**Kick-off: animatronic tyrannosaur on a rock**

We hire out animated figures to museums, malls and roofed park areas, and we build our own equipment. Sites keep asking for a tyrannosaur that comes to life when someone walks up. We need 30 a year, at a works cost near 9,000 euro each.

**Performance.** It stands on a rock, swings its neck and tail, nods, opens its jaw and waves its arms. The neck needs at least 35° in all, the tail, nod and arms 25° and the jaw 20°. No sweep may take longer than 2.5 s. It starts when a visitor comes within 5 m, and must hold its pose when power fails. Duty is eight hours a day, with a show every three minutes.

**Space.** At every moment of the show it stays within 4.2 m from snout to tail tip and 2.3 m in height. The rock under its feet fits 0.9 by 1.7 m. The figure weighs at most 200 kg without its cabinet. Crews move it with a fork lift whose forks are 100 mm wide and 40 mm thick. Floors are concrete, and owners allow drilling.

**Visitors.** They will climb on it. A person of 750 N hanging on head or tail must not tip it, and the rock must carry 1,000 N. A hand caught between the teeth may feel 80 N at most. No moving joint of the body may show a gap over 5 mm. Fit an emergency stop.

**Control.** Our standard cabinet and its speaker together take 450 by 350 by 200 mm and must be hidden in the scenery. The cabinet gives 24 V DC, 360 W continuous and 30 A peak. Mains stays inside it.

**Shop.** We are a light steel fabricator with a scenery bench. We have one sculptor, who can make one master but not thirty bodies, and no money for metal moulds.

---

**Keeping a long animal on a narrow rock**

The worst load is a visitor on the tail tip when the tail is swung out, 1.67 m to the side of the base's middle. To stand free on feet at the very rim of a 0.9 m rock, the figure would have to weigh 750 × (1.67 − 0.45) / 0.45 = 2,030 N, or 207 kg. That breaks the mass limit and leaves no margin. The floors may be drilled, so I bolt it down and keep it light. With the feet 490 mm apart and 150 kg of figure, the two far anchors pull (750 × 1.42 − 1,470 × 0.235) / 0.49 = 1.47 kN between them, most of it on the front one. Each M16 levelling foot has a lug for an M12 anchor.

The base is two rails and five cross members of 50 × 50 × 3 tube. The rails' undersides are 59 mm above the floor, so the forks go in beneath them.

**Legs that don't walk**

Walking would add drives and a balance problem that nobody asked for. Each leg is one bent 48.3 × 3.5 pipe between a sole plate and a flange at the hip, with four M12 bolts at each end. With the tail straightened, the most loaded spot is the right knee, 2.08 m ahead of a visitor on the tip. If both legs share the load, it sees 750 × 2.08 / 2 = 780 N m, or 151 MPa in the pipe, against 235 MPa at yield for S235. Swung to the side, the tail loads the right leg more than the left, so the stress in that pose has to be worked out before release, then tested.

Above the hips, a truss of 40 × 40 × 2.5 tube carries the joints. Seven hoops, seven stays and six stringers of 6 mm rod hold the foam in shape.

**Five motions without position control**

Pneumatics would need a compressor, and the cabinet gives only 24 V. A motor straight on each joint would have to reverse at every sweep and need an encoder, and a control fault could drive it too far. I use a worm gearmotor that turns a crank one way, with a rod to a longer rocker on the joint. The throw alone sets the range: for the neck, arcsin(42/120) gives 20° each way. The worm holds the pose without power, so there are no brakes. The crank's nose presses one microswitch at the rest position.

Rated torque at the joint is motor power / 188.5 rad/s × ratio × 0.35 worm efficiency × rocker / throw. The needs below are estimates with an allowance for skin and friction.

- Neck swing: 60 W, 120:1, 42 and 120 mm give 38 N m; it needs 20.
- Tail swing: 60 W, 120:1, 24 and 90 mm give 50 N m; it needs 25.
- Nod: 60 W, 90:1, 32 and 120 mm give 37 N m; it needs 30 before the spring helps.
- Arms: 30 W, 72:1, 21 and 80 mm give 15 N m; they need 10.
- Jaw: 30 W, 60:1, 20 and 90 mm give 15 N m; it needs 8.

A tension spring between neck and skull lifts the head with 107 N × 0.084 m = 9 N m. The slowest cranks turn at 15 rpm, so half a turn, which is a full sweep, takes 2 s.

The upright neck shaft runs in two 25 mm flange units 150 mm apart. A visitor on the snout loads each with 750 × 0.926 / 0.15 = 4.6 kN. The nod and arm shafts run in 20 mm pillow blocks, the jaw in two 6201 bearings. The flange units and pillow blocks are bought sealed.

**The neck's root**

The same 750 N on the snout gives 750 × 906 = 680 N m where the neck beam meets its hub. A 30 × 30 × 3 tube would see 256 MPa and yield. A solid 30 mm bar sees 151 MPa, plus some 15 MPa from the head's weight, and still fits inside the neck.

**A jaw that gives way**

With a rigid rod, the jaw would bite with the motor's full force. The rod is therefore a 150 N gas spring. The jaw's weight asks only 40 N of it, so it stays rigid in normal running. A hand at the rear teeth first feels (150 − 40) × 90 / 220 = 45 N. The force rises as the gas compresses, to an estimated 65 N.

**Thirty bodies from one master**

Carving each body is beyond one sculptor. He makes one master, and we take 23 shut foam moulds from it, which need no metal. Self-skinning polyurethane comes out with its scales and spikes and only needs paint. Each limb and body section splits into halves that leave the mould and close round the finished steel. Fifty teeth, twelve claws and two eyes are resin-printed in their colours, which needs no tooling at all.

Foam can't bend at the neck and tail. A full silicone skin would have to be brushed on by hand for every figure. Instead, 1.5 mm painted stretch knit bridges only the neck, throat and tail root, and lines the mouth. At the tail it spans a 65 mm gap in the foam that closes to about 20 mm. The arms turn in ball sockets with caps of 66 mm radius in hollows of 68 mm radius.

**A rock that people step on**

Foam alone would dent and crack underfoot, so the rock lies on 12 mm plywood over four steel bearers. In the widest span, 1,000 N gives 1,000 × 460 / 4 / (422 × 12² / 6) = 11 MPa if the deck's whole width shares it; under one shoe it is more. A second, loose rock with a hollow of 520 by 395 by 222 mm covers the cabinet and speaker. Its arches let out heat and sound.

**Steelwork for a fabricator**

At 30 a year, press tools never pay. Tubes are sawn, pipes and rods bent, plates and levers laser-cut, shafts and round hubs turned. Hubs are reamed, and the jaw's bearing seats bored, after welding, so weld distortion doesn't reach the shafts.

**One loom up the left leg**

A 13 mm loom climbs inside the left leg pipe to a junction board behind a 190 by 290 mm hatch in the left flank. Its plugs pass the 26 mm grommets, so it goes in finished. The jaw's leads pass close beside the neck's axis and cross the nod's on its centre, so they bend and twist but hardly stretch.

**Build order and service**

Weld the frames, then fit shafts, motors, cranks and rods to the bare trunk. Glue on the trunk's foam, bolt on legs and base, then fit the board and loom and run the figure while head, neck and tail are still bare. The trunk's three drives are behind foam by then, so turn each crank once round and set its switch beforehand. The remaining foam, the knit, the arms and the hatch follow. The hatch reaches the fuses and plugs. A drive is reached only by slitting a glued seam and repainting it.

**Check against the brief**

- Ranges: met, at 40° for the neck, 30° for tail, nod and arms, and 25° for the jaw.
- Sweep time: met, at 2 s or less.
- Start: met in front, where an infrared post sees 7 m over a 90° fan; a visitor who comes from the side or behind is missed. Those sides need posts too, set so that their fans leave no gap.
- Pose without power: met, by the worms. Their efficiency is 35%, and below 50% a load can't drive a worm back.
- Length and height: met, at about 3.7 m and 2.05 m at the worst moments.
- Rock: met, within 0.79 by 1.47 m.
- Mass: estimated at 150 kg, to be weighed.
- Forks: met, but with only 9 mm over the forks at the feet's lowest setting. The sensor's loose lead crosses their way and has to be pulled out first.
- Tipping: prevented only by the anchors, and not yet shown. The 1.47 kN has to be checked against the permitted pull of the anchor in the site's concrete and of the foot's lug.
- Load on the rock: not shown over the deck, where the stress under one shoe has to be worked out and a plywood grade chosen to bear it; to be tested on the foam rim outside it. Foam alone cracks there, so plywood that rests on the deck must be foamed into the rim, and the rear rock needs a deck of its own; whether both fit has to be worked out.
- Hand in the jaw: to be tested, with 65 N expected. A fist or arm that holds the jaw more than 16° open uses up the gas spring's stroke and meets the motor's force. The stroke must grow to 2 × 20 = 40 mm, the crank's whole travel. Even a steady rise then gives 45 + (65 − 45) × 40 / 25 = 77 N, so both the force and the room in the rod have to be worked out.
- Gaps: met, at about 2 mm round the arms and the jowls; knit covers the other joints. A finger or a hand pressed into the tail's knit still finds a closing gap. The trunk's foam must end there in a ball about the tail's axis, as it does at the neck; whether that clears the tail's steel has to be worked out.
- Supply: met. The motors draw 240 / 0.75 = 320 W, I book 360 W in all, and a start of all five takes 26.7 A.
- Cabinet: met; it fits under the rear rock, though a 12 mm deck there would leave only 222 − 200 − 12 = 10 mm above it.
- Emergency stop: fitted, but only 190 mm above the floor and worked by foot. Each figure also needs one at hand height, on a bolted-down post.
- Daily duty: to be tested, above all on the knit, which stretches by up to 40%.
- Cost: not costed; parts and hours must be added up against the 9,000 euro before release. The single master, the crank drives and the lack of metal tooling serve it.
- Sites: open. Museums and malls will ask for a fire class, so flame-retardant foam, knit and paint have to be chosen and tested together. For damp air in roofed parks, the junction board, microswitches and jaw bearings need sealing.

Not tipping is not the same as surviving. With 750 N more than about 1 m behind its hinge, the tail pipe bends for good. On the snout, that load puts 750 × 0.59 × 32/120 = 118 N m on the nod crank's key, which bears 33 N m. Even 400 N on one hand gives the arm crank about 40 N m. It should stand behind a barrier, but visitors will still climb, so the nod and arm drives need shafts, keys and worms that hold these loads, and the tail a beam and pipe that bear 750 N at the tip; whether they fit has to be worked out. None of the changes asked for here and in the list above is in the model that follows, and all of them hold up its release.

design.py (build123d, millimetres) builds the pieces and their assembly, and ends with product, the parts list, where each made piece names the folder of its shop programs. Its other words: bodies: what moves as one, the first standing still; joins: how the copies of a body hold; joints: a tree, each at 0 in the pose drawn; loops: pins that close a linkage; followers: pushed along until they touch; springs: their two ends; cables: drawn only; order: each copy with the way it comes from, and how far; show: about six seconds of the product at work; beside: lies by the product; slings: cloth or cord fast to two bodies; yearly: how many are made in a year; spec: the ratings, loads, sizes and flows of such a product; drives: what moves each axis; tools: tool points with their payload. Part 1 of 4:

FILE: design.py
"""Animatronic tyrannosaur on a rock: a welded steel frame, five crank drives and a foam body with an elastic skin over its joints."""

import math
import random
from bisect import bisect
from functools import cache
from itertools import accumulate, pairwise, product as combine

from build123d import *


# ---------------------------------------------------------------- axes
# Each link has a frame on the floor, or at the shoulder for an arm, with x forward, y to the figure's left and z up.
HIP_AT, TRUNK_HEADING = (-20, 120), -83
NECK_X, NECK_Z, NECK_TURN = 720, 1525, 18  # A1, upright
NOD_X, NOD_Z = 335, 1740  # A2, crosswise, ahead of A1
JAW_X, JAW_Z = 470, 1655  # A3, crosswise, ahead of A1, at the centre of the jowl
ARM_X, ARM_Z = 605, 1342  # A4, crosswise
TAIL_X, TAIL_Z, TAIL_TURN = -350, 1275, 22  # A5, upright
TAIL_RUN, TAIL_CURL = 520, 30  # the tail's second curve, behind A5
NECK_CURVE_R, TAIL_CURVE_R, TAIL_CURL_R = 900, 800, 1300
ROCK_TOP = 320
LEG_Y = 215
ANKLE_X = {"Right": 90, "Left": -170}
TOE_OUT = {"Right": -5, "Left": 14}
SIDES = {"Right": -1, "Left": 1}
SHOULDER_Y, ARM_IN = 196, 15
ARM_DROOP = {"Right": 0, "Left": 7}

TRUNK = Pos(*HIP_AT, 0) * Rot(0, 0, TRUNK_HEADING)
NECK_ON_TRUNK = Pos(NECK_X, 0, 0) * Rot(0, 0, NECK_TURN)
TAIL_ON_TRUNK = Pos(TAIL_X, 0, 0) * Rot(0, 0, TAIL_TURN)
NECK, TAIL = TRUNK * NECK_ON_TRUNK, TRUNK * TAIL_ON_TRUNK
ARM = {side: TRUNK * Pos(ARM_X, way * SHOULDER_Y, ARM_Z) * Rot(0, ARM_DROOP[side], 0) * Rot(0, 0, -way * ARM_IN) for side, way in SIDES.items()}

# ---------------------------------------------------------------- sculpt
# A row is one section: x and z of its top, x and z of its underside, its half width, the height of
# its widest line as a share, its fullness above and below (2 is an ellipse), and its shift sideways.
TAIL_ROWS = [
    (-2134, 954, -2128, 946, 5, 0.5, 2, 2, 0),
    (-2118, 978, -2096, 944, 19, 0.5, 2, 2, 0),
    (-1992, 1072, -1962, 1012, 32, 0.5, 2, 2, 0),
    (-1825, 1141, -1805, 1057, 42, 0.5, 2, 2, 0),
    (-1660, 1188, -1650, 1079, 50, 0.5, 2, 2, 0),
    (-1500, 1206, -1500, 1075, 58, 0.5, 2, 2, 0),
    (-1350, 1212, -1350, 1055, 68, 0.5, 2, 2, 0),
    (-1205, 1226, -1205, 1041, 80, 0.5, 2, 2, 0),
    (-1060, 1268, -1060, 1044, 95, 0.5, 2, 2, 0),
    (-900, 1312, -900, 1056, 110, 0.5, 2, 2, 0),
    (-720, 1362, -720, 1066, 126, 0.5, 2, 2, 0),
    (-540, 1415, -540, 1074, 143, 0.5, 2, 2, 0),
]
TRUNK_ROWS = [
    (-350, 1475, -350, 1075, 160, 0.5, 2, 2, 0),
    (-170, 1545, -170, 1035, 178, 0.56, 2.1, 1.9, 0),
    (-10, 1610, -10, 980, 195, 0.62, 2.2, 1.7, 0),
    (190, 1680, 190, 1065, 226, 0.56, 2.2, 1.9, 0),
    (390, 1722, 390, 1128, 234, 0.55, 2.2, 2, 0),
    (540, 1728, 570, 1180, 212, 0.6, 2.1, 1.9, 0),
    (662, 1722, 730, 1266, 190, 0.57, 2, 1.9, 0),
    (760, 1756, 860, 1380, 172, 0.52, 2, 1.9, 0),
    (855, 1836, 958, 1488, 157, 0.5, 2, 2, 0),
    (950, 1906, 1047, 1538, 151, 0.48, 2.1, 2.1, 0),
]
HEAD_ROWS = [  # x from A1
    (335, 1948, 395, 1549, 148, 0.46, 2.4, 2.3, 0),
    (445, 1958, 465, 1553, 149, 0.46, 2.8, 2.5, 0),
    (540, 1952, 540, 1568, 143, 0.48, 3, 2.6, 0),
    (630, 1944, 630, 1588, 125, 0.52, 3, 2.6, 0),
    (710, 1933, 710, 1604, 109, 0.56, 3, 2.6, 0),
    (790, 1925, 790, 1616, 94, 0.58, 3, 2.6, 0),
    (855, 1899, 850, 1626, 75, 0.62, 2.8, 2.6, 0),
    (900, 1862, 892, 1648, 48, 0.66, 2.6, 2.6, 0),
    (921, 1828, 912, 1676, 22, 0.7, 2.4, 2.4, 0),
    (926, 1812, 917, 1690, 6, 0.7, 2.2, 2.2, 0),
]
LEG_ROWS = {  # z, x in front, x behind, half width, distance from the middle
    "Right": [(300, 212, -22, 104, 215), (400, 192, -4, 92, 215), (500, 170, 10, 77, 215), (620, 160, -5, 74, 215), (700, 166, -15, 78, 217), (800, 210, -35, 102, 226), (910, 270, -30, 121, 238), (1000, 315, 5, 116, 245),
              (1100, 355, 0, 114, 248), (1200, 350, -75, 118, 238), (1320, 325, -150, 120, 218), (1440, 295, -160, 110, 192), (1540, 255, -110, 90, 160), (1600, 200, -30, 58, 128), (1622, 125, 55, 12, 105)],
    "Left": [(300, -48, -282, 104, 215), (400, -68, -264, 92, 215), (500, -90, -255, 77, 215), (620, -92, -275, 74, 215), (700, -55, -260, 76, 217), (800, 60, -250, 100, 222), (900, 165, -230, 119, 230), (1000, 240, -175, 118, 240),
             (1100, 280, -150, 114, 244), (1200, 280, -175, 116, 236), (1320, 270, -200, 120, 218), (1440, 250, -190, 110, 192), (1540, 230, -120, 90, 160), (1600, 190, -35, 58, 128), (1622, 125, 55, 12, 105)],
}
UPPER_ARM_ROWS = [(-162, 8, -12, 8, 0), (-145, 35, -42, 35, 0), (-110, 46, -58, 46, 0), (-60, 56, -68, 52, 0), (0, 60, -62, 52, 0), (42, 43, -43, 37, 0), (60, 9, -9, 8, 0)]  # from the shoulder, as the legs' rows
FOREARM_ROWS = [(-26, -112, -21, -126, 7, 0.5, 2, 2, 0), (-10, -84, 6, -146, 31, 0.5, 2, 2, 0), (50, -48, 80, -148, 49, 0.5, 2, 2, 0), (130, -14, 172, -110, 48, 0.5, 2, 2, 0), (222, 22, 262, -52, 39, 0.5, 2, 2, 0),
                (278, 66, 316, -8, 43, 0.5, 2.3, 2.3, 0), (318, 80, 340, 24, 34, 0.5, 2.4, 2.4, 0), (346, 66, 351, 54, 10, 0.5, 2, 2, 0)]
# A swelling: x, z, half length, half breadth, slope, height; a negative height is a hollow or crease.
TRUNK_SWELLINGS = [
    (570, 1490, 130, 70, 80, 20), (610, 1415, 75, 30, 0, 16),  # shoulder blade and its fold over the arm
    (440, 1420, 190, 35, 82, -12), (330, 1330, 120, 60, 70, 8), (70, 1290, 120, 170, 0, -32),  # flank, and the hollow under the thigh
    (930, 1650, 170, 55, 42, 13), (960, 1570, 190, 24, 40, -15), (1000, 1545, 150, 16, 28, 9),  # neck muscle, jugular groove, dewlap
    (-900, 1170, 500, 25, 3, 5), (-1195, 1200, 90, 20, 75, -8),  # tail muscle, and the crease halfway along the tail
    (395, 1330, 110, 22, 75, 14),  # loose fold before the thigh
]
HEAD_SWELLINGS = [  # x from A1
    (592, 1878, 58, 36, 0, -20), (590, 1888, 32, 20, 0, 11),  # orbit and eyelids
    (740, 1858, 62, 28, -5, -13), (600, 1815, 120, 20, 5, 9),  # hollow before the eye, cheekbone
    (472, 1850, 45, 24, 80, -11), (425, 1885, 55, 22, 50, 12), (388, 1802, 20, 12, 70, -14),  # temple, back of the skull, ear
    (858, 1878, 40, 22, -25, 9), (860, 1879, 21, 10, -25, -9),  # nostril
    (560, 1665, 105, 52, 0, 17), (800, 1660, 90, 20, 5, 6), (690, 1690, 45, 30, -30, -7),  # jaw muscle and jawbone
    (530, 1764, 110, 17, 0, -11), (740, 1752, 110, 22, -8, -8),  # lips roll in toward the mouth
]
LEG_SWELLINGS = {
    "Right": [(340, 1120, 80, 60, 90, 12), (150, 1330, 200, 90, 105, 10), (60, 1090, 130, 35, 140, -12), (70, 900, 110, 70, 70, 7), (35, 690, 110, 25, 85, -8)],
    "Left": [(265, 1090, 80, 60, 90, 12), (80, 1320, 200, 90, 98, 10), (-70, 1060, 130, 35, 150, -12), (-110, 870, 110, 70, 55, 7), (-215, 680, 110, 25, 80, -8)],
}
THROAT_FOLDS = (330, 1180, 62, 3)  # from x, to x, pitch, height
TOE_PATH = [(42, 345, 20), (56, 270, 29), (74, 195, 35), (106, 130, 41), (152, 82, 44), (200, 60, 43), (238, 58, 37)]  # from the ankle's axis, above the rock, radius
TOE_SPREAD, TOE_PLATES, TOE_STEP = 26, 12, 4
FINGER_PATH = [(280, 26, 17), (322, 56, 21), (360, 68, 21), (392, 64, 19)]
FINGER_SPACING, FINGER_ROLL, FINGER_PLATES, FINGER_STEP = 56, {"Right": 38, "Left": -18}, 5, 2
BROW_PATH, BROW_AT, BROW_IN, BROW_KNOBS = [(0, 1908, 14), (34, 1932, 25), (74, 1950, 32), (106, 1956, 38), (146, 1944, 31), (192, 1923, 24), (270, 1912, 20), (340, 1909, 15), (388, 1900, 8)], (440, 106), 9.5, 14
EYE_WRINKLES, WRINKLE = [(43, 35), (55, 46)], (6, 2)  # half length and depth of the bags under the eye; radius and height of their section
EYE_AT, EYE_SIZE, EYE_BULGE, EYE_SINK, LID_RISE = (592, 1886), (40, 26), 10, 7, 5
DEWCLAW_Z, DEWCLAW_TURN, DEWCLAW_OUT = 535, 88, 46
# A horn: length, root radius, hook of its tip, peg diameter and length.
TOE_CLAW, DEWCLAW, FINGER_CLAW = (120, 32, 46, 16, 22), (78, 16, 12, 10, 12), (72, 17, 26, 10, 14)
TEETH = {"Large tooth": (33, 7, 5, 6, 3), "Middle tooth": (24, 6, 4, 6, 3), "Small tooth": (14, 4.5, 3, 6, 3)}
# A tooth: x, y, size; on both sides.
UPPER_TEETH = [(690, 94, "Small"), (712, 90, "Small"), (733, 86, "Middle"), (754, 82, "Middle"), (775, 79, "Middle"), (796, 76, "Middle"), (817, 71, "Middle"), (837, 65, "Large"), (854, 58, "Large"), (870, 50, "Large"), (885, 39, "Large"), (897, 25, "Large"), (905, 9, "Large")]
LOWER_TEETH = [(700, 88, "Small"), (722, 84, "Small"), (743, 80, "Small"), (764, 77, "Small"), (785, 72, "Middle"), (806, 67, "Middle"), (826, 61, "Middle"), (844, 54, "Middle"), (861, 46, "Middle"), (876, 36, "Middle"), (888, 23, "Middle"), (896, 8, "Middle")]
UPPER_GUM = [(522, 126), (600, 117), (700, 102), (800, 85), (860, 66), (900, 38), (916, 0)]
LOWER_GUM = [(522, 122), (600, 116), (700, 98), (800, 78), (855, 59), (891, 35), (906, 0)]
GUM_T = 7
TONGUE = [(660, 1742, 40, 14), (705, 1738, 52, 22), (770, 1720, 42, 22), (830, 1707, 20, 14)]  # x, z, half width, half height
LINING, CHEEK_WEB_Y, GULLET_R = [(510, 1762.5, 1768.5), (576, 1755.5, 1768.5), (615, 1751.5, 1769), (655, 1750.5, 1775)], 102, 2  # x, floor and roof of the pocket that lines the mouth
UPPER_LIP = [(470, 1768), (540, 1776), (628, 1777), (705, 1787), (762, 1772), (821, 1778), (884, 1791), (960, 1812)]
LOWER_LIP = [(470, 1766), (540, 1753), (627, 1744), (708, 1739), (764, 1719), (837, 1703), (897, 1701), (960, 1701)]
# A spike: x along the spine, height.
SPIKES = [(-1930, 22), (-1840, 20), (-1755, 30), (-1660, 32), (-1565, 32), (-1475, 34), (-1385, 38), (-1300, 30), (-1220, 34), (-1150, 34), (-1075, 36), (-1000, 40), (-910, 42), (-820, 38), (-725, 42), (-635, 40), (-550, 40),
          (-460, 40), (-360, 38), (-255, 38), (-150, 38), (-50, 36), (50, 34), (150, 32), (250, 32), (340, 32), (430, 30), (520, 28), (605, 26), (680, 40), (812, 76), (895, 72), (1020, 56)]
SPIKE_SLIM, SPIKE_SINK = 0.8, 12
SIDE_SPIKES, SIDE_SPIKE_TURN, SIDE_SPIKE_H = range(-1800, -550, 125), 52, 16
LIP_PLATE = (26, 26, 2, 494, 897)  # pitch, height, rise, from x, to x
HEAD_HOLES = [(388, 1802, 8, 15, 8), (860, 1879, 17, 8, 9)]  # ear and nostril: x, z, half length, half height, depth
SCALE_SHARE, SCALE_RISE = (0.78, 0.96), 0.085  # a scale's size as a share of the pitch, and its height as a share of that
# A patch of scales: where it starts along the body, rows, first and last turn from the top, pitch. The fine grain between them is left off
SCALE_PATCHES = {
    "Head": [(1335, 13, 7, 88, 21), (950, 13, 14, 128, 29)],
    "Jaw": [(1125, 8, 104, 150, 27), (1345, 10, 120, 152, 23)],
    "Neck skin": [(740, 11, 16, 104, 27)],
    "Throat skin": [(1150, 4, 98, 132, 27)],
    "Trunk": [(680, 3, 14, 112, 36), (330, 8, 12, 122, 46), (-330, 13, 12, 28, 50)],
    "Tail": [(-1180, 14, 68, 128, 48), (-1800, 17, 80, 125, 36)],
    "Right leg": [(690, 6, -84, 58, 33), (895, 8, -140, -14, 49), (370, 8, -112, 50, 39)],
    "Left leg": [(680, 6, -58, 84, 33), (885, 8, 14, 140, 49), (400, 7, -50, 112, 39)],
    "Arm": [(85, 7, 32, 125, 28)],
}
WART_PATCHES, WART_RISE = {"Neck skin": [(780, 4, 40, 120, 23)], "Right leg": [(789, 3, -48, -4, 33)], "Left leg": [(779, 3, 4, 48, 33)]}, 0.2  # at the root of the neck and on the knees

# An oval of the cage: x along the spine, z, tilt, radius, straight between its two half circles
TAIL_HOOPS = [(-540, 1244, 0, 110, 70), (-660, 1224, 0, 101, 56), (-780, 1204, 0, 95, 36), (-900, 1184, 0, 83, 36), (-1020, 1163, 0, 74, 28), (-1140, 1142, 0, 62, 30), (-1260, 1132, 0, 50, 32), (-1380, 1135, 0, 44, 24), (-1500, 1141, 0, 35, 22)]
TRUNK_HOOPS = [(-192, 1305, 0, 141, 120), (-105, 1322, 0, 146, 142), (135, 1379, 0, 150, 216), (240, 1408, 0, 180, 160), (345, 1433, 0, 192, 136), (458, 1449, 0, 184, 136), (535, 1460, 0, 170, 144)]
NECK_HOOP, NECK_HOOP_SET = (880, 1649, 29, 128, 18), (0, -4, -8)  # set back, clear of the nodding head
SKULL_OVAL = (1170, 1754, 0, 114, 130)
OTHER_OVALS = [(-1520, 1141, 0, 34, 22), (-420, 1262, 0, 120, 82), (10, 1345, 0, 130, 210), (640, 1468, 0, 140, 180), (712, 1512, 14, 150, 84), (775, 1560, 26, 145, 36), (997, 1726, 25, 117, 78), (1090, 1750, 10, 117, 124), (1235, 1757, 0, 108, 124)]
SKULL_ROOM = [(505, 1792, 1922, 98), (672, 1798, 1900, 58)]  # x, floor, roof, half width
JAW_ROOM = [(505, 1612, 1722, 92), (640, 1630, 1712, 62)]
LEG_ROOMS = {  # z, x, distance from the middle, radius, straight
    "Right": [(630, 88, 215, 34, 10), (715, 93, 220, 50, 25), (800, 98, 224, 66, 40), (910, 120, 236, 90, 56), (1100, 178, 243, 84, 120), (1200, 135, 228, 90, 170), (1320, 85, 205, 104, 190), (1440, 65, 180, 90, 190), (1520, 70, 160, 60, 170)],
    "Left": [(620, -172, 215, 34, 10), (800, -88, 221, 66, 100), (900, -28, 229, 86, 146), (1100, 65, 240, 84, 190), (1200, 52, 228, 88, 210), (1320, 35, 205, 104, 190), (1440, 30, 180, 90, 180), (1520, 50, 160, 60, 160)],
}
# Hollows that keep the foam off the neck's and the tail's rod: two ends and a radius
LINK_ROOMS = [((490, -118, 1468), (748, -83, 1468), 70), ((-376, 60, 1312), (-270, 70, 1312), 60)]
JAW_ROD_ROOM, PALATE_NOTCH = (560, 1785, 130, 84, 60), (44, 70)  # x, z and sizes of the jaw rod's way through the roof of the mouth
# A foam plug in the left flank leads to the board, its fuses and all plugs. Its rim is sealed with silicone, so it opens only to a knife.
# A drive is reached by slitting the nearest glued seam, which is glued and painted again
HATCH_AT, HATCH, HATCH_R, HATCH_SQUEEZE, TRUNK_DRAW = (405, 200, 1440), (190, 290), 60, 1, 6
# The skin over the joints is four-way stretch knit under a flexible paint. Its halves are glued to each other and its rims to the foam, on which it slides between them;
# at the ends of travel it stretches by up to 40%. A piece of it: its frame, the run of the spine that it lies on, and its two ends and its top in that frame.
SKIN_T, SKIN_LAP, SKIN_MARGIN, NECK_LEAN = 1.5, 15, 14, 26
TAIL_GAP = (-86, -151)  # where the foam of trunk and tail ends, from A5; the skin spans the gap, which closes to 20 mm
SKINS = {
    "Neck": (NECK_ON_TRUNK * Rot(0, -NECK_LEAN, 0), (630, 1060), (750, 1024, 1800)),
    "Throat": (NECK_ON_TRUNK * Rot(0, -NECK_LEAN, 0), (880, 1310), (1024, 1192, 1326)),
    "Tail": (TAIL_ON_TRUNK, (-640, -350), (-246, TAIL_GAP[0] + SKIN_LAP, 1800)),
}
SKIN_FOLDS = [  # slack in the skin, written as swellings
    (1105, 1580, 75, 13, 24, 12),  # the cord from the jowl to the chest
    *((x, z, 50, 7, slope, 3) for x, z, slope in ((915, 1445, 132), (940, 1470, 128), (965, 1492, 124), (992, 1512, 118), (1020, 1527, 112), (1050, 1538, 106), (1135, 1550, 98), (1162, 1551, 96), (1190, 1554, 94), (1218, 1559, 92))),  # throat wrinkles
    *((x, 1245, 110, 11, 90, 4) for x in (-535, -500, -465)),  # root of the tail
]
# Under the neck's skin, trunk and head end in a ball about the axis (its radius about the axis and along it), which the neck's foam clears by the gap
NECK_BALL, NOD_BALL, BALL_GAP = (207, 250), (222, 176), 4
NECK_HOOD = ((90, 157, 1645), 17, 9)  # edge, lean and wall of the lip that covers the nod crank when the neck swings right
# The neck's side outline, which blunts its two lips
NECK_TRIM = [(80, 1900), (15, 1795), (70, 1783), (114, 1569), (135, 1544), (185, 1532), (191, 1490), (247, 1400), (278, 1400), (278, 1583), (252, 1610), (252, 1684), (122, 1822), (122, 1900)]
SHOULDER_BALL, SHOULDER_POCKET_D, JOWL_R, FOLD_GAP, HIP_HOLE_D = 68, 56, 111, 1, 176
SHOULDER_CAP = (66, 56)  # the arm turns in its socket on a ball, so the crease there keeps its width; radius, and height of its outer side

# A rock: x, x, y, y, top; its hollow likewise. A boss: x, y, z, half sizes, height.
ROCK, ROCK_ROOM = (-306, 326, -785, 505, ROCK_TOP), (-263, 283, -722, 462, 286)
ROCK_BOSSES = [(-125, -490, 320, 60, 60, 99, 46), (235, -215, 320, 85, 70, 99, 52), (190, -620, 320, 170, 110, 99, 14), (10, -590, 320, 30, 150, 99, -16), (130, -380, 320, 160, 40, 99, -14),
               (0, -785, 238, 400, 60, 24, -34), (260, -785, 285, 120, 60, 30, 16), (-20, -785, 165, 110, 60, 50, 58), (150, -785, 70, 250, 60, 22, -22), (-300, -760, 160, 60, 90, 200, -16),
               (-306, -520, 235, 60, 90, 40, 34), (-306, -200, 130, 60, 260, 25, -14), (326, -100, 200, 60, 400, 25, -18), (326, -720, 290, 60, 80, 40, 12), (-306, 0, 300, 60, 160, 80, 16), (326, 250, 110, 60, 150, 50, 22),
               (326, -330, 50, 60, 170, 70, 45), (-110, 505, 90, 130, 60, 90, 55), (200, 505, 220, 100, 60, 50, 35), (-306, 0, 120, 60, 130, 170, 20)]
REAR_ROCK, REAR_ROCK_ROOM = (-360, 250, 740, 1230, 262), (-315, 205, 790, 1185, 222)
REAR_ROCK_BOSSES = [(-360, 850, 40, 80, 130, 70, 70), (-300, 740, 130, 90, 60, 45, 55), (-360, 800, 215, 90, 110, 35, -22), (-120, 1130, 262, 150, 90, 99, 28), (120, 740, 190, 150, 60, 25, -22), (170, 1100, 262, 80, 120, 99, 18), (250, 950, 70, 60, 150, 60, 55),
                    (-60, 1230, 50, 200, 60, 110, 70), (-360, 1080, 70, 60, 110, 100, 45), (-40, 950, 262, 130, 110, 99, 22)]
ROCK_FACET, ROCK_LAYER, ROCK_ROUGH, ROCK_BATTER = 58, 40, 6, 0.025
ROCK_CRACKS, ROCK_CRACK = [[(15, -60), (95, -305), (190, -445), (290, -550)], [(110, -425), (30, -465), (28, -640), (24, -710), (185, -700)]], (9, 9)  # lines on its top; width and depth
SKIRT_GAP = 10  # the rock lies on the deck, clear of the floor
FOOT_ARCH, FORK_ARCH, FORK_Y = (160, 62), (130, 62), (-380, 100)  # a spanner's way to each foot; a fork lift's from the left, under both rails
ROCK_ARCH = (110, 190)  # lets a hand reach the main socket, and heat and sound leave the rear rock
STRATA, STRATA_H = (30, 190, 110), 17  # wavy ledges on the sides
SENSOR_AT, SENSOR_H, SENSOR_CAP, SENSOR_HEAD, SENSOR_STEM_D, SENSOR_FOOT, LENS = (-204, -900), 342, (96, 32), (62, 52), 20, (110, 12), (22, 285)

# ---------------------------------------------------------------- frame
BASE_TUBE, TRUSS_TUBE, BEAM_TUBE, DECK_TUBE = (50, 3), (40, 2.5), (30, 3), (25, 2.5)  # side, wall
NECK_BAR = 30  # solid, and welded through: 750 N on the snout give 165 MPa at its root
LEG_PIPE, TAIL_PIPE, TIP_PIPE, ARM_PIPE, MOUTH_PIPE = (48.3, 3.5), (33.7, 4), (25.4, 2), (25, 3), (16, 1.5)  # diameter, wall
ROD_D, JAW_STEM_D = 6, 18
PAD_T, LEVER_T, PLATE_T, MOUNT_T, BRACKET_T, PANEL_T = 16, 12, 10, 6, 5, 3
RAIL_X, RAIL_Y, RAIL_Z = (-235, 255), (-690, 420), 84
CROSS_Y = (-665, -330, 395)
FOOT_IN, FOOT_PAD, LOOM_HOLE_D = 80, (70, 44), 32
DECK, DECK_T, DECK_NOTCH, DECK_SCREW_X = (-255, 275, -712, 452), 12, (150, 186), (-190, 70)  # x, x, y, y; a notch clears each riser plate
BEARER_Y, BEARER_OVER = (*CROSS_Y, 130), 18
STOP_Y, STOP_Z, STOP_PLATE, STOP_WINDOW, STOP_WINDOW_SHIFT = -480, 190, (80, 120), (150, 84), 33
SOLE, SOLE_BOLTS, SOLE_T = (160, 120), (120, 80), 8
HIP_X, HIP_Z, HIP_PLATE, HIP_BOLTS = 20, 1360, (120, 90), (84, 54)
LEG_BENDS, LEG_BEND_R = {"Right": [(90, 690), (200, 1070), (HIP_X, 1250)], "Left": [(-170, 680), (110, 1060), (HIP_X, 1250)]}, 100
TRUSS_X, TRUSS_RISE, LOWER_CHORD_Z, UPPER_CHORD_Z = (-240, 610), 200, 1225, 1400
MID_POST_X, REAR_POST_FOOT, BRACE_END_Z = (-25, 420), 1180, 1495
STRINGER_TURNS, STRINGER_R, STRINGER_OVER, SPOKE_R, SPOKE_FOOT = {"upper": 24, "middle": 62, "lower": 148}, 20, 14, 9, 14
BEARING_PLATE = (70, 50, 100)  # toward the post, beyond the axis, wide
SWING_HUB, NECK_HUB_Z, NECK_SPAN, TAIL_SPAN, HUB_PLAY = 40, 1490, 150, 180, 2
NECK_BEAM, TAIL_BEAM = (1480, 300), (1250, 300, 10)  # z at the hub, x of the end; and the tail's droop
TAIL_PIPE_FROM, TAIL_PIPE_BENDS, TAIL_PIPE_END, TAIL_PIPE_R = 150, [(440, 1136), (850, 1136)], (1100, 1052), 400
TAIL_SPLICE = (580, 662)  # where the tip pipe starts, inside the tail pipe, and where that ends
NOD_PLATE, NOD_NOTCH, NOD_BLOCK_Y, ARM_PLATE, ARM_BLOCK_Y = (130, 164), (-10, 80), 62, (130, 180), 68
NOD_HUB, NOD_SHAFT_L, NOD_PIN_Y = (32, 94), 170, 12
ARM_HUB, ARM_PIN_IN, ARM_BOSS_R, ELBOW_R, JAW_HUB, JAW_AXLE_D = (32, 32), 9, 30, 45, (40, 48), 16
CHEEK_Y = 25
CHEEK = [(309, 1726), (464, 1622), (497, 1645), (497, 1796), (600, 1796), (662, 1812), (662, 1850), (585, 1900), (492, 1900), (420, 1838), (332, 1828), (306, 1868), (278, 1846)]
LOOP_L, SNOUT_LOOP_AT, JAW_LOOP_X, JAW_TIE_X, BOW_FOOT_Z = 198, (614, 1830), 578, 590, 1778
SPRING_ENDS, SPRING_Y, SPRING_D, SPRING_WIRE, POST_D, POST_GROOVE = ((120, 1558), (302, 1845)), 45, 22, 2.8, 10, (8, 3)
BOARD, BOARD_HOLES, BOARD_T, BOARD_LIFT = (150, 96), (140, 86), 1.6, 6
BOARD_AT, BOARD_PLATE, BOARD_TAB = ((TRUNK_HOOPS[4][0] + TRUNK_HOOPS[5][0]) / 2, 1480), (170, 102), (10, 88)  # upright, so that it passes between hoops E and F
BOARD_SCREWS = [(a * BOARD_HOLES[0] / 2, b * BOARD_HOLES[1] / 2) for a in (-1, 0, 1) for b in (-1, 1)]
BOARD_CORNER_R = 3
PLUG_X = {"Tail": 36, "Arm": 13, "Neck": -10, "Nod": -33, "Jaw": -56}  # on the board
MOTOR_PLUG_Y, SWITCH_PLUG_Y, SWITCH_PLUG_PITCH, POWER_PLUG, SIGNAL_PLUG = -30, 32, 2.5, (58, -14), (58, 27)
LOOM_D, POWER_TAIL_D, SIGNAL_TAIL_D, MOTOR_LEAD_D, SENSOR_LEAD_D, STOP_LEAD_D, SWITCH_WIRE_D = 13, 9, 4, 6, 5, 6, 1.4
LOOM_CLIP, CLIP_AT = (14, 10, 1.5), (48, 78)  # reach, width and band of the clip; its screw, on the board's plate
CABLE_RINGS, CABLE_RING_R = [(170, 1496), (622, 1616)], 39  # x and z, on the left of the upper chord and the front post
NOD_LEADS_Y = 98  # where the jaw's leads cross A2, beyond the shaft's left end
# The ways of the leads, in the frames of the links that carry them.
LOOM_UNDER_BASE = [(60, 340, 141), (66, 262, 132), (100, 205, 90), (146, 212, 38), (170, 268, 16)]
LOOM_OVER_HIP = [(20, 204, 1418), (20, 175, 1431), (20, 140, 1432), (40, 102, 1438), (95, 72, 1452), (170, 58, 1458), (245, 38, 1432)]
LOOM_TAILS = [(POWER_TAIL_D, POWER_PLUG, [(62, 50, 24), (66, 30, 54), (62, 2, 60)]), (SIGNAL_TAIL_D, SIGNAL_PLUG, [(56, 54, 20), (54, 42, 40)])]
SENSOR_WAY = [(-204, -846, 5), (-196, -790, 3), (-150, -600, 3), (-60, 0, 3), (40, 500, 3), (60, 740, 3), (60, 830, 9)]
STOP_WAY = [(274, -390, 188), (236, -374, 172), (204, -340, 132), (190, -280, 118), (150, 0, 116), (116, 260, 118), (104, 340, 138)]
MOTOR_WAYS = {
    "Tail": {"frame": [(418, 100, 1432), (360, 112, 1372), (230, 108, 1334), (80, 66, 1268)]},
    "Arm": {"frame": [(408, 108, 1456), (335, 116, 1394), (245, 88, 1352), (226, 66, 1306)]},
    "Neck": {"frame": [(404, 100, 1488), (320, 96, 1460), (266, 58, 1402), (250, -20, 1392), (285, -72, 1402)]},
    "Nod": {"frame": [(470, 76, 1522), (545, 56, 1556), (620, 38, 1600), (700, 14, 1618)], "neck": [(30, -62, 1590), (44, -68, 1530), (62, -60, 1490)]},
    "Jaw": {"frame": [(462, 104, 1524), (496, 100, 1480), (545, 82, 1490), (578, 66, 1570), (620, 50, 1612), (705, 20, 1630)], "neck": [(55, 20, 1606), (120, 19, 1568), (180, 20, 1590), (230, 25, 1624), (280, 76, 1666), (NOD_X, NOD_LEADS_Y, NOD_Z)], "head": [(385, 76, 1840)]},
}
SWITCH_WAYS = {
    "Tail": {"frame": [(335, 68, 1454), (170, 82, 1466), (20, 40, 1404), (-55, 32, 1358), (-100, 0, 1312)]},
    "Arm": {"frame": [(395, 68, 1458), (462, 56, 1448), (480, 34, 1390), (486, 22, 1332)]},
    "Neck": {"frame": [(400, 68, 1501), (460, 56, 1496), (470, 22, 1468)]},
    "Nod": {"frame": [(400, 70, 1524), (470, 54, 1548), (620, 38, 1632), (705, 8, 1660)], "neck": [(22, 0, 1700)]},
    "Jaw": {"frame": [(400, 76, 1546), (452, 84, 1546), (495, 88, 1508), (540, 96, 1520), (574, 76, 1600), (620, 50, 1640), (705, 20, 1642)], "neck": [(55, 18, 1615), (120, 17, 1576), (180, 18, 1598), (226, 23, 1631), (274, 78, 1672), (326, NOD_LEADS_Y, NOD_Z)], "head": [(365, 52, 1846), (420, 22, 1858)]},
}
ELBOW_DROP, WRIST_AT, SHAFT_HEAD, CRANK_WINDOW_D, PIN_WINDOW_D, SWITCH_WINDOW_D, WELD_PLAY = 135, (285, 22), (32, 5), 72, 48, 24, 0.3
MOTOR_PLATES = {
    "Neck": [(395, -20), (650, -20), (650, -45), (530, -156), (445, -156), (395, -60)],
    "Tail": [(-280, 20), (-5, 20), (-5, 45), (-112, 128), (-188, 128), (-280, 45)],
    "Arm": [(354, 1200), (448, 1212), (478, 1282), (448, 1392), (354, 1370)],
    "Nod": [(95, 1535), (220, 1632), (150, 1710), (75, 1710), (46, 1660)],
}
SOCKET_AT, SOCKET_PLATE, STOP_SOCKET_X = (60, 141), (112, 64), 38
BRACKET, BRACKET_SLOTS_X, BRACKET_SLOT = (-36, 16, 18), (-20, -30), (9.5, 4.5)  # from x, to x, wide; the slots set the switch 2.5 either way

# ---------------------------------------------------------------- bought parts
# Worm gearmotors: gearbox diameter and depth, can diameter, its offset and its reach from the shaft.
MOTORS = {60: (92, 55, 60, 34, 140), 30: (76, 46, 52, 30, 115)}
MOTOR_SHAFT_D, MOTOR_COLLAR_D, MOTOR_PCD = 14, 18, 56
KEY, KEY_DEPTH, HUB_KEYWAY = (5, 12), 3, 2.3  # DIN 6885 B 5 x 5 x 12: it bears 33 N m, and a stalled motor gives 27
CRANK_LIFT, CRANK_BOSS_R, LEVER_END_R, PIN_SPACER = 2, 18, 13, (18, 10, 10.2)
UCF205 = dict(side=95, bolts=70, hole=12, flange=14, hub=68, high=27, middle=16, bore=25, rim=33.7, width=34.1, short=14.3)
UCP204 = dict(middle=33.3, top=65, bore=20, rim=28.2, width=31, short=12.7)
UCP_FOOT, UCP_BOLTS, UCP_SLOT, UCP_BODY, GRUB_IN = (127, 38, 14), 95, (18, 13), 20, 5
B6201 = dict(bore=12, rim=18.4, outside=32, width=10)
ROD_END = dict(bore=10, ball=19.05, width=14, eye=26, eye_width=10.5, reach=43, thread=20, shank=15, flats=17, engaged=15)
SWITCH = dict(size=(27.8, 15.9, 10.3), holes=((-11.1, 5.15), (11.1, -5.15)), hinge=(-11.5, 8.2), roller=(25, 3.6), roller_d=4.8, free=6.9, swing=6.8, pressed=5.9)  # V3 with roller lever
SWITCH_LEVER = Pos(*SWITCH["hinge"], SWITCH["size"][2] / 2) * Rot(0, 0, SWITCH["free"] - SWITCH["pressed"])
GROMMET = dict(outside=38, bore=26, lip=2)
FOOT = dict(d=50, high=23, stud=80, flats=24, hexagon=9, sole=6, lug=45, lug_d=30, anchor=13)  # its stud turns in the base, whose lug takes an M12 floor anchor
SOCKET = dict(shell=28, flange=38, screws=30)
STOP_SOCKET = dict(thread=16, tail=15, flange=20, face=4, mate=12, insert=8.4, deep=9, flats=19, nut=3)  # M12 A, IEC 61076-2-101
STOP_BOX = dict(side=68, base=27, high=53, wall=2.5, screws=(54, 40), collar=29.5, head=40, head_high=19, rise=39)
STOP_GLAND = dict(thread=20, long=6, flats=24, high=26)
SENSOR_PLUG = (18, 45)  # diameter, length
# The jaw's rod is a gas spring, rigid up to 150 N; the jaw's weight asks 40 N of it. On a hand in the mouth it gives 16 degrees, with 65 N at most at the rear teeth.
JAW_STRUT = dict(tube=21, stud=20, stroke=25, newtons=150)
HEXAGON = {6: (10, 4), 10: (16, 6.4), 12: (18, 7.5), 16: (24, 10)}  # across flats, head height
CAP_HEAD = {3: (5.5, 2.5), 4: (7, 3)}  # ISO 4762: head and key
SHAFT_PLAY, PIN_D, LEAD_IN = 0.02, 6, 0.5
JAW_SEAT, JAW_SHOULDER_D, JAW_JOURNAL_D = (31.98, 10.1), 28, 11.99  # 6201 C3: N7 in the hub, bored after welding; g6 on the axle, where the end screws clamp it
WASHERS = {"End washer": (18, 6.4, 1.6), "Bearing washer": (25, 10.5, 4), "Leg washer": (24, 13, 2.5), "Bracket washer": (9, 4.3, 0.8), "Jaw shim": (18, 12.05, 1)}
GRUB_L, PIN_BORE, ROD_THREAD, AXLE_TAP = 6, 3.6, 28, (12, 16)  # the axle's thread and its hole
VOLTS, SUPPLY_AMPS, MOTOR_RPM, MOTOR_EFFICIENCY, WORM_EFFICIENCY = 24, 30, 1800, 0.75, 0.35
M6_CLEAR, COUNTERSINK_D = 6.6, 13.44  # ISO 10642, M6
M5_CLEAR, DECK_COUNTERSINK_D = 5.5, 11.2  # ISO 10642, M5
UP, DOWN = (Align.CENTER, Align.CENTER, Align.MIN), (Align.CENTER, Align.CENTER, Align.MAX)


class Drive:
    """A crank and rocker. Its frame lies on the joint's axis, in the face of the motor's plate, with the rocker along y at mid-swing."""

    def __init__(self, frame, rocker, throw, rod, swing, pose, branch, watts, gearing, can):
        self.frame, self.rocker, self.throw, self.rod, self.swing, self.pose, self.watts, self.gearing = frame, rocker, throw, rod, swing, pose, watts, gearing
        centre, pin = Vector(rod, math.sqrt(rocker ** 2 - throw ** 2)), Vector(0, rocker).rotate(Axis.Z, pose)
        span = pin - centre
        turn = math.degrees(math.atan2(span.Y, span.X) + branch * math.acos((throw ** 2 + span.length ** 2 - rod ** 2) / (2 * throw * span.length)))
        self.motor, self.crank, self.lever = Pos(centre) * Rot(0, 0, can), Pos(centre) * Rot(0, 0, turn), Rot(0, 0, 90 + pose)
        self.pins = [centre + Vector(throw, 0).rotate(Axis.Z, turn), pin]
        roller = (SWITCH_LEVER * Pos(SWITCH["roller"])).position
        self.bracket = self.crank * Pos(throw + LEVER_END_R + SWITCH["roller_d"] / 2 + roller.Y, -roller.X) * Rot(0, 0, 90)
        self.switch = self.bracket * Pos(0, 0, BRACKET_T)


def face_at(origin, rocker, out):
    return Plane(origin, Vector(rocker).cross(Vector(out)), out).location


def leaning(angle):
    return Vector(0, 0, 1).rotate(Axis.Y, -angle)


DRIVES = {
    "Neck": Drive(face_at((NECK_X, 0, 1445), (0, -1, 0), (0, 0, 1)), rocker=120, throw=42, rod=230, swing=20, pose=0, branch=1, watts=60, gearing=120, can=0),
    "Nod": Drive(face_at((NOD_X, -NECK_BAR / 2, NOD_Z), leaning(55), (0, 1, 0)), rocker=120, throw=32, rod=180, swing=15, pose=0, branch=-1, watts=60, gearing=90, can=-5),
    "Jaw": Drive(face_at((JAW_X, CHEEK_Y, JAW_Z), leaning(36), (0, -1, 0)), rocker=90, throw=20, rod=190, swing=12.5, pose=11.5, branch=-1, watts=30, gearing=60, can=144),
    "Arm": Drive(face_at((ARM_X, TRUSS_TUBE[0] / 2, ARM_Z), (0, 0, -1), (0, -1, 0)), rocker=80, throw=21, rod=205, swing=15, pose=7, branch=1, watts=30, gearing=72, can=0),
    "Tail": Drive(face_at((TAIL_X, 0, 1290), (0, 1, 0), (0, 0, 1)), rocker=90, throw=24, rod=200, swing=15, pose=0, branch=1, watts=60, gearing=120, can=0),
}


# ---------------------------------------------------------------- sculpted forms
def smooth(rows):
    """The length of a run of rows, and a function that gives the row at any length along it without overshoot."""
    steps = [max(abs(v - u) for u, v in zip(a, b)) for a, b in pairwise(rows)]
    run = [0, *accumulate(steps)]
    rates = [[(v - u) / h for u, v in zip(a, b)] for (a, b), h in zip(pairwise(rows), steps)]
    slopes = [rates[0], *([2 * p * q / (p + q) if p * q > 0 else 0 for p, q in zip(a, b)] for a, b in pairwise(rates)), rates[-1]]

    @cache
    def row(u):
        k = min(max(bisect(run, u) - 1, 0), len(steps) - 1)
        t, h = (u - run[k]) / steps[k], steps[k]
        return [(1 + 2 * t) * (1 - t) ** 2 * a + t * (1 - t) ** 2 * h * p + t * t * (3 - 2 * t) * b + t * t * (t - 1) * h * q for a, b, p, q in zip(rows[k], rows[k + 1], slopes[k], slopes[k + 1])]

    return run[-1], row


def lead(radius, angle):
    """How far before a corner its bend begins."""
    return radius * math.tan(math.radians(angle) / 2)


def spine(s):
    """x, y and heading in radians of the spine in the trunk's frame, s along it from the hip."""
    way, x, y, heading, left = math.copysign(1, s), 0, 0, 0, abs(s)
    ahead = [(NECK_X - lead(NECK_CURVE_R, NECK_TURN), NECK_CURVE_R, NECK_TURN)]
    behind = [(-TAIL_X - lead(TAIL_CURVE_R, TAIL_TURN), TAIL_CURVE_R, TAIL_TURN), (TAIL_RUN - lead(TAIL_CURVE_R, TAIL_TURN) - lead(TAIL_CURL_R, TAIL_CURL), TAIL_CURL_R, TAIL_CURL)]
    for straight, radius, angle in ahead if s > 0 else behind:
        run = min(left, straight)
        turn = min((left - run) / radius, math.radians(angle))
        x += run * math.cos(heading) + radius * (math.sin(heading + turn) - math.sin(heading))
        y += run * math.sin(heading) - radius * (math.cos(heading + turn) - math.cos(heading))
        heading, left = heading + turn, left - run - turn * radius
    return way * (x + left * math.cos(heading)), way * (y + left * math.sin(heading)), heading


def on_spine(s, across, z):
    x, y, heading = spine(s)
    return Vector(x - across * math.sin(heading), y + across * math.cos(heading), z)


class Sculpt:
    """A body lofted through rows, with its muscles and folds."""

    def __init__(self, rows, swellings=(), folds=None, place=Vector):
        (self.length, self.row), self.swellings, self.folds, self.place = smooth(rows), swellings, folds, place

    def flat(self, u, turn):
        """The skin u along the rows and turn degrees round from the top, with the spine straight."""
        x0, z0, x1, z1, half, widest, above, below, shift = self.row(u)
        across, up, depth = math.sin(math.radians(turn)), math.cos(math.radians(turn)), math.hypot(x0 - x1, z0 - z1)
        full, share = (above, 1 - widest) if up > 0 else (below, widest)
        reach = (abs(across) ** full + abs(up) ** full) ** (-1 / full)
        x, z = (b + (a - b) * (widest + share * reach * up) for a, b in ((x0, x1), (z0, z1)))
        rise = 0
        for at_x, at_z, long, broad, slope, height in self.swellings:
            c, s = math.cos(math.radians(slope)), math.sin(math.radians(slope))
            rise += height * math.exp(-(((x - at_x) * c + (z - at_z) * s) / long) ** 2 - (((z - at_z) * c - (x - at_x) * s) / broad) ** 2)
        if self.folds and up < 0 and self.folds[0] < x1 < self.folds[1]:
            start, end, pitch, height = self.folds
            rise += height * up * up * math.sin(math.pi * (x1 - start) / (end - start)) * math.sin(2 * math.pi * u / pitch)
        return x + rise * up * (x0 - x1) / depth, shift + (half * reach + rise) * across, z + rise * up * (z0 - z1) / depth

    def point(self, u, turn):
        return self.place(*self.flat(u, turn))

    @cache
    def tangent(self, u, turn):
        """The plane that touches the skin there, with x along the rows and z outward."""
        along, around = self.point(u + 3, turn) - self.point(u - 3, turn), self.point(u, turn + 2) - self.point(u, turn - 2)
        here, out = self.point(u, turn), along.cross(around)
        return Plane(here, along, out * math.copysign(1, out.dot(here - self.point(u, turn + 180))))

    def station(self, x, turn=0):
        """The length along the rows at which the skin passes x."""
        return bisect(range(int(self.length)), x, key=lambda u: self.flat(u, turn)[0])

    def spot(self, x, z):
        """u and turn of the left flank at x and z."""
        turn = bisect(range(720), -z, key=lambda k: -self.flat(self.station(x, k / 4), k / 4)[2]) / 4
        return self.station(x, turn), turn

    def solid(self, step, strips, each, start=0, end=None, seam=7):
        """The loft from start to end, through sections a step apart, each of so many splines."""
        end, around, sections = end or self.length, strips * each, []
        count = round((end - start) / step)
        for k in range(count + 1):
            ring = [self.point(start + (end - start) * k / count, seam + 360 * i / around) for i in range(around)]
            if k in (0, count):
                out = (ring[around // 2] - ring[0]).cross(ring[around // 4] - ring[-around // 4])
                out *= math.copysign(1, out.dot(ring[0] - self.point(end - step if k else start + step, 7)))
                ring = [p.project_to_plane(Plane(max(ring, key=out.dot), z_dir=out)) for p in ring]
            ring += ring
            ways = [(ring[i + 1] - ring[i - 1]) * (2 / 3) - (ring[i + 2] - ring[i - 2]) / 12 for i in range(around + 1)]
            sections.append(Wire([Edge.make_spline(ring[i:i + each + 1], [ways[i], ways[i + each]] if k else None, parameters=list(range(each + 1)), scale=False) for i in range(0, around, each)]))
        return Solid.make_loft(sections)


class Skin(Sculpt):
    """A surface that lies so far outside another."""

    def __init__(self, under, lift):
        self.under, self.lift = under, lift

    def point(self, u, turn):
        touch = self.under.tangent(u, turn)
        return touch.origin + touch.z_dir * self.lift


def upright(rows, way=1):
    return [(front, z, back, z, half, 0.5, 2.1, 2.1, way * y) for z, front, back, half, y in rows]


HEAD_S = NECK_X - 2 * lead(NECK_CURVE_R, NECK_TURN) + NECK_CURVE_R * math.radians(NECK_TURN)  # the neck frame's origin along the spine
BODY_ROWS = TAIL_ROWS + TRUNK_ROWS + [(x0 + HEAD_S, z0, x1 + HEAD_S, *rest) for x0, z0, x1, *rest in HEAD_ROWS]
BODY_SWELLINGS = TRUNK_SWELLINGS + [(x + HEAD_S, *rest) for x, *rest in HEAD_SWELLINGS]
BODY, FOLDED_BODY = (Sculpt(BODY_ROWS, BODY_SWELLINGS + folds, THROAT_FOLDS, on_spine) for folds in ([], SKIN_FOLDS))
LEG = {side: Sculpt(upright(LEG_ROWS[side], way), LEG_SWELLINGS[side]) for side, way in SIDES.items()}
UPPER_ARM, FOREARM = Sculpt(upright(UPPER_ARM_ROWS)), Sculpt(FOREARM_ROWS)


def digit_plane(path, share):
    """The section plane of a toe, finger or brow at a share of its length, with x toward its underside, and its radius."""
    length, row = smooth(path)
    (x, z, radius), (x1, z1, _) = row(length * share), row(length * share + 1)
    return Plane((x, 0, z), (z1 - z, 0, x - x1), (x1 - x, 0, z1 - z)), radius


def digit(path, plates, step, crest=(0.7,)):
    """A toe, finger or brow: a run of horny plates."""
    stations = [(k / plates + at / plates, 0 if at else step) for k in range(plates) for at in (0, *crest)] + [(1, step / 2)]
    return Solid.make_loft([Wire.make_circle(digit_plane(path, share)[1] - less, digit_plane(path, share)[0]) for share, less in stations], ruled=True)


def toe_places(side):
    return [Pos(ANKLE_X[side], SIDES[side] * LEG_Y, ROCK_TOP) * Rot(0, 0, TOE_OUT[side] + k * TOE_SPREAD) for k in (-1, 0, 1)]


def finger_places(side):
    return [Pos(Vector(0, k * FINGER_SPACING / 2, 0).rotate(Axis.X, FINGER_ROLL[side])) for k in (-1, 1)]


def tips(places, path):
    return [place * digit_plane(path, 1)[0].location for place in places]


def dewclaw_place(side):
    way = SIDES[side]
    root = LEG[side].point(DEWCLAW_Z - LEG_ROWS[side][0][0], -way * DEWCLAW_TURN)
    out = Vector(0, 0, -1).rotate(Axis.X, -way * DEWCLAW_OUT)
    return Plane(root + Vector(0, way * 8, 0), out.cross(Vector(-way, 0, 0)), out).location


@cache
def eye_place(way):
    skin = head_tangent(*EYE_AT)
    return Plane(*(Vector(v.X, way * v.Y, v.Z) for v in (skin.origin, skin.x_dir, skin.z_dir))).location


def head_tangent(x, z):
    return Plane(NECK_ON_TRUNK.inverse() * BODY.tangent(*BODY.spot(x + HEAD_S, z)).location)


def lip_height(lip, x):
    line = Edge.make_spline([Vector(p) for p in lip])
    return (line @ (bisect(range(2000), x, key=lambda k: (line @ (k / 2000)).X) / 2000)).Y


def tooth_places(teeth, lip, way):
    """Each tooth's piece and place; way is 1 for those that point up."""
    return [(f"{size} tooth", Plane((x, side * y, lip_height(lip, x) + way * (GUM_T - 2)), (-1, 0, 0), (0, 0, way)).location) for x, y, size in teeth for side in (-1, 1)]


def socket(place, size, seat=0):
    """The hole for a claw's or tooth's peg, and a seat for its root."""
    _, radius, _, peg_d, peg_l = size
    hole = Solid.make_cylinder(peg_d / 2 + 0.2, peg_l + 2, Plane(place).offset(-peg_l - 1))
    return hole.fuse(Solid.make_cylinder(radius + 0.5, seat, Plane(place))) if seat else hole


def spike(height, lift=0):
    root = 0.45 * height + 8
    cone = Solid.make_loft([Wire([Edge.make_ellipse(SPIKE_SLIM * long + lift, long + lift, Plane((0, 0, z), (0, 1, 0), (0, 0, 1)))]) for z, long in ((-SPIKE_SINK, root), (height + lift, 2.5 - lift / 3))], ruled=True)
    return cone.fillet(lift, cone.edges().group_by(Axis.Z)[-1]) if lift else cone


def spikes(start, end, lift=0):
    spots = [(x, 0, height) for x, height in SPIKES] + [(x, way * SIDE_SPIKE_TURN, SIDE_SPIKE_H) for x in SIDE_SPIKES for way in (-1, 1)]
    return [BODY.tangent(BODY.station(x), turn).location * spike(height, lift) for x, turn, height in spots if start < x < end]


def oval_plane(s, z, tilt):
    """The plane of a hoop: x across the body, y up."""
    return Plane(Pos(on_spine(s, 0, z)) * Rot(0, 0, math.degrees(spine(s)[2])) * Rot(0, -tilt, 0) * Plane.YZ.location)


@cache
def cage_room(start, end):
    """The hollow of the foam, which lies on the hoops."""
    with BuildPart() as room:
        for s, z, tilt, radius, straight in sorted([*TAIL_HOOPS, *TRUNK_HOOPS, NECK_HOOP, SKULL_OVAL, *OTHER_OVALS]):
            if start < s < end:
                with BuildSketch(oval_plane(s, z, tilt)):
                    SlotCenterToCenter(straight, 2 * radius, rotation=90)
        loft(ruled=True)
    return room.part


def head_room(rows):
    with BuildPart() as room:
        for x, floor, roof, half in rows:
            with BuildSketch(Plane.YZ.offset(x)), Locations((0, (floor + roof) / 2)):
                RectangleRounded(2 * half, roof - floor, 25)
        loft(ruled=True)
    return room.part


KNUCKLES = {
    "neck": (Pos(NECK_X, 0, NECK_Z), NECK_BALL, Rot(0, -20, 0) * Rot(0, 0, 180)),
    "nod": (NECK_ON_TRUNK * Pos(NOD_X, 0, NOD_Z) * Rot(90, 0, 0), NOD_BALL, Rot(0, 0, 24)),
}


@cache
def knuckle(joint, gap=0, bare=False):
    """The ball of a joint, bare or with all that lies on its own side."""
    centre, (radius, along), own = KNUCKLES[joint]
    with BuildPart() as ball:
        with BuildSketch(Plane.XZ):
            Ellipse(radius + gap, along + gap)
            split(bisect_by=Plane.YZ)
        revolve(axis=Axis.Z)
        if not bare:
            with Locations(own * Pos(-20 - gap, 0, 0)):
                Box(1600, 1400, 1800, align=(Align.MIN, Align.CENTER, Align.CENTER))
    return centre * ball.part


def past_tail_gap(way):
    """All that lies behind the trunk's foam (-1) or before the tail's (1)."""
    return TAIL_ON_TRUNK * Solid.make_box(600, 1200, 2400, Plane((TAIL_GAP[way > 0] + min(way, 0) * 600, -600, 0)))


@cache
def flank(way):
    """All that lies on one side of the spine."""
    stops, s = [], 0
    for length in (TAIL_X + lead(TAIL_CURVE_R, TAIL_TURN), -TAIL_CURVE_R * math.radians(TAIL_TURN), lead(TAIL_CURVE_R, TAIL_TURN) + lead(TAIL_CURL_R, TAIL_CURL) - TAIL_RUN, -TAIL_CURL_R * math.radians(TAIL_CURL), -1500):
        stops.insert(0, s := s + length)
    neck = NECK_X - lead(NECK_CURVE_R, NECK_TURN)
    stops += [neck, neck + NECK_CURVE_R * math.radians(NECK_TURN), neck + 1200]
    with BuildPart() as side:
        with BuildSketch(Plane.XY.offset(700)):
            with BuildLine():
                for k, (a, b) in enumerate(pairwise(stops)):
                    ThreePointArc(spine(a)[:2], spine((a + b) / 2)[:2], spine(b)[:2]) if k % 2 else Line(spine(a)[:2], spine(b)[:2])
                front, back = spine(stops[-1])[:2], spine(stops[0])[:2]
                Polyline(front, (front[0], way * 3000), (back[0], way * 3000), back)
            make_face()
        extrude(amount=1500)
    return side.part


def flat_side(way):
    return Solid.make_box(3000, 500, 3000, Plane((-1000, min(way, 0) * 500, -500)))


@cache
def leg_side(side, way):
    """All that lies before (1) or behind (-1) the middle of a leg."""
    line = [(ANKLE_X[side], 100), (ANKLE_X[side], LEG_ROOMS[side][0][0] + 30), *(((front + back) / 2, z) for z, front, back, *_ in LEG_ROWS[side][5:-2]), (sum(LEG_ROWS[side][-1][1:3]) / 2, 1630), (90, 1900)]
    with BuildPart() as part:
        with BuildSketch(Plane.XZ):
            Polygon(*line, (way * 900, 1900), (way * 900, 100), align=None)
        extrude(amount=800, both=True)
    return part.part


def half(shell, side):
    with BuildPart() as part:
        add(shell)
        add(side, mode=Mode.INTERSECT)
    return part.part


def hollowed(form, hollows):
    with BuildPart() as part:
        add(form)
        for hollow in hollows:
            add(hollow, mode=Mode.SUBTRACT)
    return part.part


@cache
def trunk_loft():
    return BODY.solid(17, 12, 4, BODY.station(-600), BODY.station(900))

@cache
def trunk_form():
    with BuildPart() as form:
        add(trunk_loft())
        add(knuckle("neck"), mode=Mode.INTERSECT)
        add(past_tail_gap(-1), mode=Mode.SUBTRACT)
        with Locations(*(Pos(ARM_X, way * SHOULDER_Y, ARM_Z) * Rot(90, 0, 0) for way in (-1, 1))):
            Sphere(SHOULDER_BALL, mode=Mode.SUBTRACT)
        add(spikes(-380, 720) + scales("Trunk"))
    return form.part


def capsule(start, end, radius):
    run = Vector(end) - Vector(start)
    with BuildPart() as room:
        with BuildSketch(Plane(Vector(start) + run / 2, run, (0, 0, math.copysign(1, -start[1] * run.X)))):
            SlotCenterToCenter(run.length, 2 * radius)
            split(bisect_by=Plane.ZX)
        revolve(axis=Axis(start, run))
    return room.part


def neck_hood():
    (x, y, z), lean, thick = NECK_HOOD
    with BuildPart() as hood:
        with Locations(Pos(NECK_X + x, y, z) * Rot(0, 0, TRUNK_DRAW) * Rot(0, -lean, 0)):
            Box(80, 200, 300, align=(Align.MAX, Align.CENTER, Align.CENTER))
        add(knuckle("neck", -thick, bare=True), mode=Mode.SUBTRACT)
    return hood.part


def hatch_way(wider=0):
    with BuildPart() as way:
        with BuildSketch(Plane(Pos(HATCH_AT) * Rot(0, 0, TRUNK_DRAW) * Plane.XZ.location)):
            RectangleRounded(HATCH[0] + 2 * wider, HATCH[1] + 2 * wider, HATCH_R + wider)
        extrude(amount=HATCH_AT[1] - 40, both=True)
    return way.part


@cache
def hatch_form():
    return half(trunk_form(), hatch_way(HATCH_SQUEEZE))


def trunk_hollows():
    return [hollowed(cage_room(-700, 1000), [neck_hood()]), *(capsule(*room) for room in LINK_ROOMS), *(Solid.make_cylinder(d / 2, 600, Plane((x, -300, z), z_dir=(0, 1, 0))) for x, z, d in ((HIP_X, HIP_Z, HIP_HOLE_D), (ARM_X, ARM_Z, SHOULDER_POCKET_D)))]


@cache
def neck_form():
    with BuildPart() as form:
        add(BODY.solid(12, 12, 4, BODY.station(680), BODY.station(985)))
        with BuildSketch(Plane(NECK_ON_TRUNK * Plane.XZ.location)):
            Polygon(*NECK_TRIM, align=None)
        extrude(amount=300, both=True, mode=Mode.INTERSECT)
    return form.part


def neck_hollows():
    return [knuckle("neck", BALL_GAP, bare=True), knuckle("nod", BALL_GAP, bare=True), cage_room(600, 1200)]


@cache
def tail_form():
    with BuildPart() as form:
        add(BODY.solid(24, 8, 3, 0, BODY.station(-340)))
        add(past_tail_gap(1), mode=Mode.SUBTRACT)
        add(spikes(-2200, -590) + scales("Tail"))
    return form.part


def tail_hollows():
    return [cage_room(-1600, -200), bent(tip_pipe_path(2), TIP_PIPE[0] + 0.2)]


@cache
def body_shell(link):
    form, hollows = {"trunk": (trunk_form, trunk_hollows), "neck": (neck_form, neck_hollows), "tail": (tail_form, tail_hollows)}[link]
    return hollowed(form(), hollows())


@cache
def head_loft():
    """The left side of the head, to a little past its middle."""
    return half(NECK_ON_TRUNK.inverse() * BODY.solid(9, 16, 6, BODY.station(810), seam=277), Pos(0, -2, 0) * flat_side(1))


def below_lip(lip, radius):
    """The side outline of the jaw up to a lip, right across the head."""
    with BuildPart() as part:
        with BuildSketch(Plane.XZ):
            with BuildLine():
                Spline(lip)
                ThreePointArc(lip[0], (JAW_X - radius, JAW_Z), (JAW_X, JAW_Z - radius))
                Polyline((JAW_X, JAW_Z - radius), (JAW_X, 1400), (lip[-1][0], 1400), lip[-1])
            make_face()
        extrude(amount=250, both=True)
    return part.part


def loop_slot(x, z):
    """The slot that takes the tube loop of the snout or the jaw."""
    with BuildPart() as slot:
        with BuildSketch(Plane.XY.offset(z)), Locations((x + LOOP_L / 2, 0)):
            SlotCenterToCenter(LOOP_L, 2 * (CHEEK_Y + MOUNT_T + MOUTH_PIPE[0]) + 0.4)
        extrude(amount=MOUTH_PIPE[0] / 2 + 0.1, both=True)
    return slot.part


@cache
def head_form():
    """The head with the brow, eye socket and scales of its left side."""
    with BuildPart() as form:
        add(head_loft())
        add(NECK_ON_TRUNK.inverse() * knuckle("nod"), mode=Mode.INTERSECT)
        add(below_lip(UPPER_LIP, JOWL_R + 2 * FOLD_GAP), mode=Mode.SUBTRACT)
        add(brow_place() * digit(BROW_PATH, BROW_KNOBS, 4, (0.25, 0.75)))
        add([NECK_ON_TRUNK.inverse() * horn for horn in spikes(980, 1100)] + lip_plates(UPPER_LIP, 1) + scales("Head") + [eye_wrinkle(*size) for size in EYE_WRINKLES])
        for z, wider in ((-EYE_SINK - 3, 3 * LID_RISE), (LID_RISE, 4)):
            with BuildSketch(Plane(eye_place(1)).offset(z)):
                Ellipse(EYE_SIZE[0] / 2 + wider, EYE_SIZE[1] / 2 + wider)
        loft(ruled=True)
        with BuildSketch(Plane(eye_place(1)).offset(-EYE_SINK)):
            Ellipse(EYE_SIZE[0] / 2 + 0.3, EYE_SIZE[1] / 2 + 0.3)
        extrude(amount=50, mode=Mode.SUBTRACT)
        for x, z, long, high, depth in HEAD_HOLES:
            with BuildSketch(head_tangent(x, z).offset(-depth)):
                Ellipse(long, high)
            extrude(amount=40, mode=Mode.SUBTRACT)
    return form.part


def jaw_rod_room():
    x, z, *size = JAW_ROD_ROOM
    with BuildPart() as room, Locations((x, 0, z)):
        Box(*size)
    return room.part


def head_hollows():
    return [NECK_ON_TRUNK.inverse() * cage_room(750, 1300), head_room(SKULL_ROOM), loop_slot(*SNOUT_LOOP_AT), jaw_rod_room()]


@cache
def jaw_form():
    with BuildPart() as form:
        add(head_loft())
        add(below_lip(LOWER_LIP, JOWL_R), mode=Mode.INTERSECT)
        add(lip_plates(LOWER_LIP, -1) + scales("Jaw"))
    return form.part


def jaw_hollows():
    return [NECK_ON_TRUNK.inverse() * cage_room(950, 1300), head_room(JAW_ROOM), loop_slot(JAW_LOOP_X, JAW_Z)]


@cache
def leg_form(side):
    with BuildPart() as form:
        add(LEG[side].solid(28, 10, 3))
        for place in toe_places(side):
            add(place * digit(TOE_PATH, TOE_PLATES, TOE_STEP))
        split(bisect_by=Plane.XY.offset(ROCK_TOP))
        add([socket(place, TOE_CLAW) for place in tips(toe_places(side), TOE_PATH)] + [socket(dewclaw_place(side), DEWCLAW, DEWCLAW[0])], mode=Mode.SUBTRACT)
        add(scales(f"{side} leg"))
    return form.part


def leg_hollows(side):
    way = SIDES[side]
    with BuildPart() as room:
        for z, x, y, radius, straight in LEG_ROOMS[side]:
            with BuildSketch(Plane.XY.offset(z)), Locations((x, way * y)):
                SlotCenterToCenter(straight, 2 * radius)
        loft(ruled=True)
        with Locations((ANKLE_X[side], way * LEG_Y, ROCK_TOP)):
            Cylinder(LEG_PIPE[0] / 2 + 0.1, LEG_ROOMS[side][0][0] - ROCK_TOP + 5, align=UP)
        with BuildSketch(Plane.XY.offset(ROCK_TOP)), Locations((ANKLE_X[side], way * LEG_Y)):
            RectangleRounded(SOLE_BOLTS[0] + 30, SOLE_BOLTS[1] + 30, 15)
        extrude(amount=14, both=True)
    return [room.part]


@cache
def leg_shell(side):
    return hollowed(leg_form(side), [trunk_loft(), *leg_hollows(side)])


def shoulder_cap():
    radius, high = SHOULDER_CAP
    with BuildPart() as cap:
        with BuildSketch(Plane.XZ):
            with BuildLine():
                CenterArc((0, 0), radius, -90, 90)
                EllipticalCenterArc((0, 0), radius, high, 0, arc_size=90)
                Line((0, high), (0, -radius))
            make_face()
        revolve(axis=Axis.Z)
    return cap.part
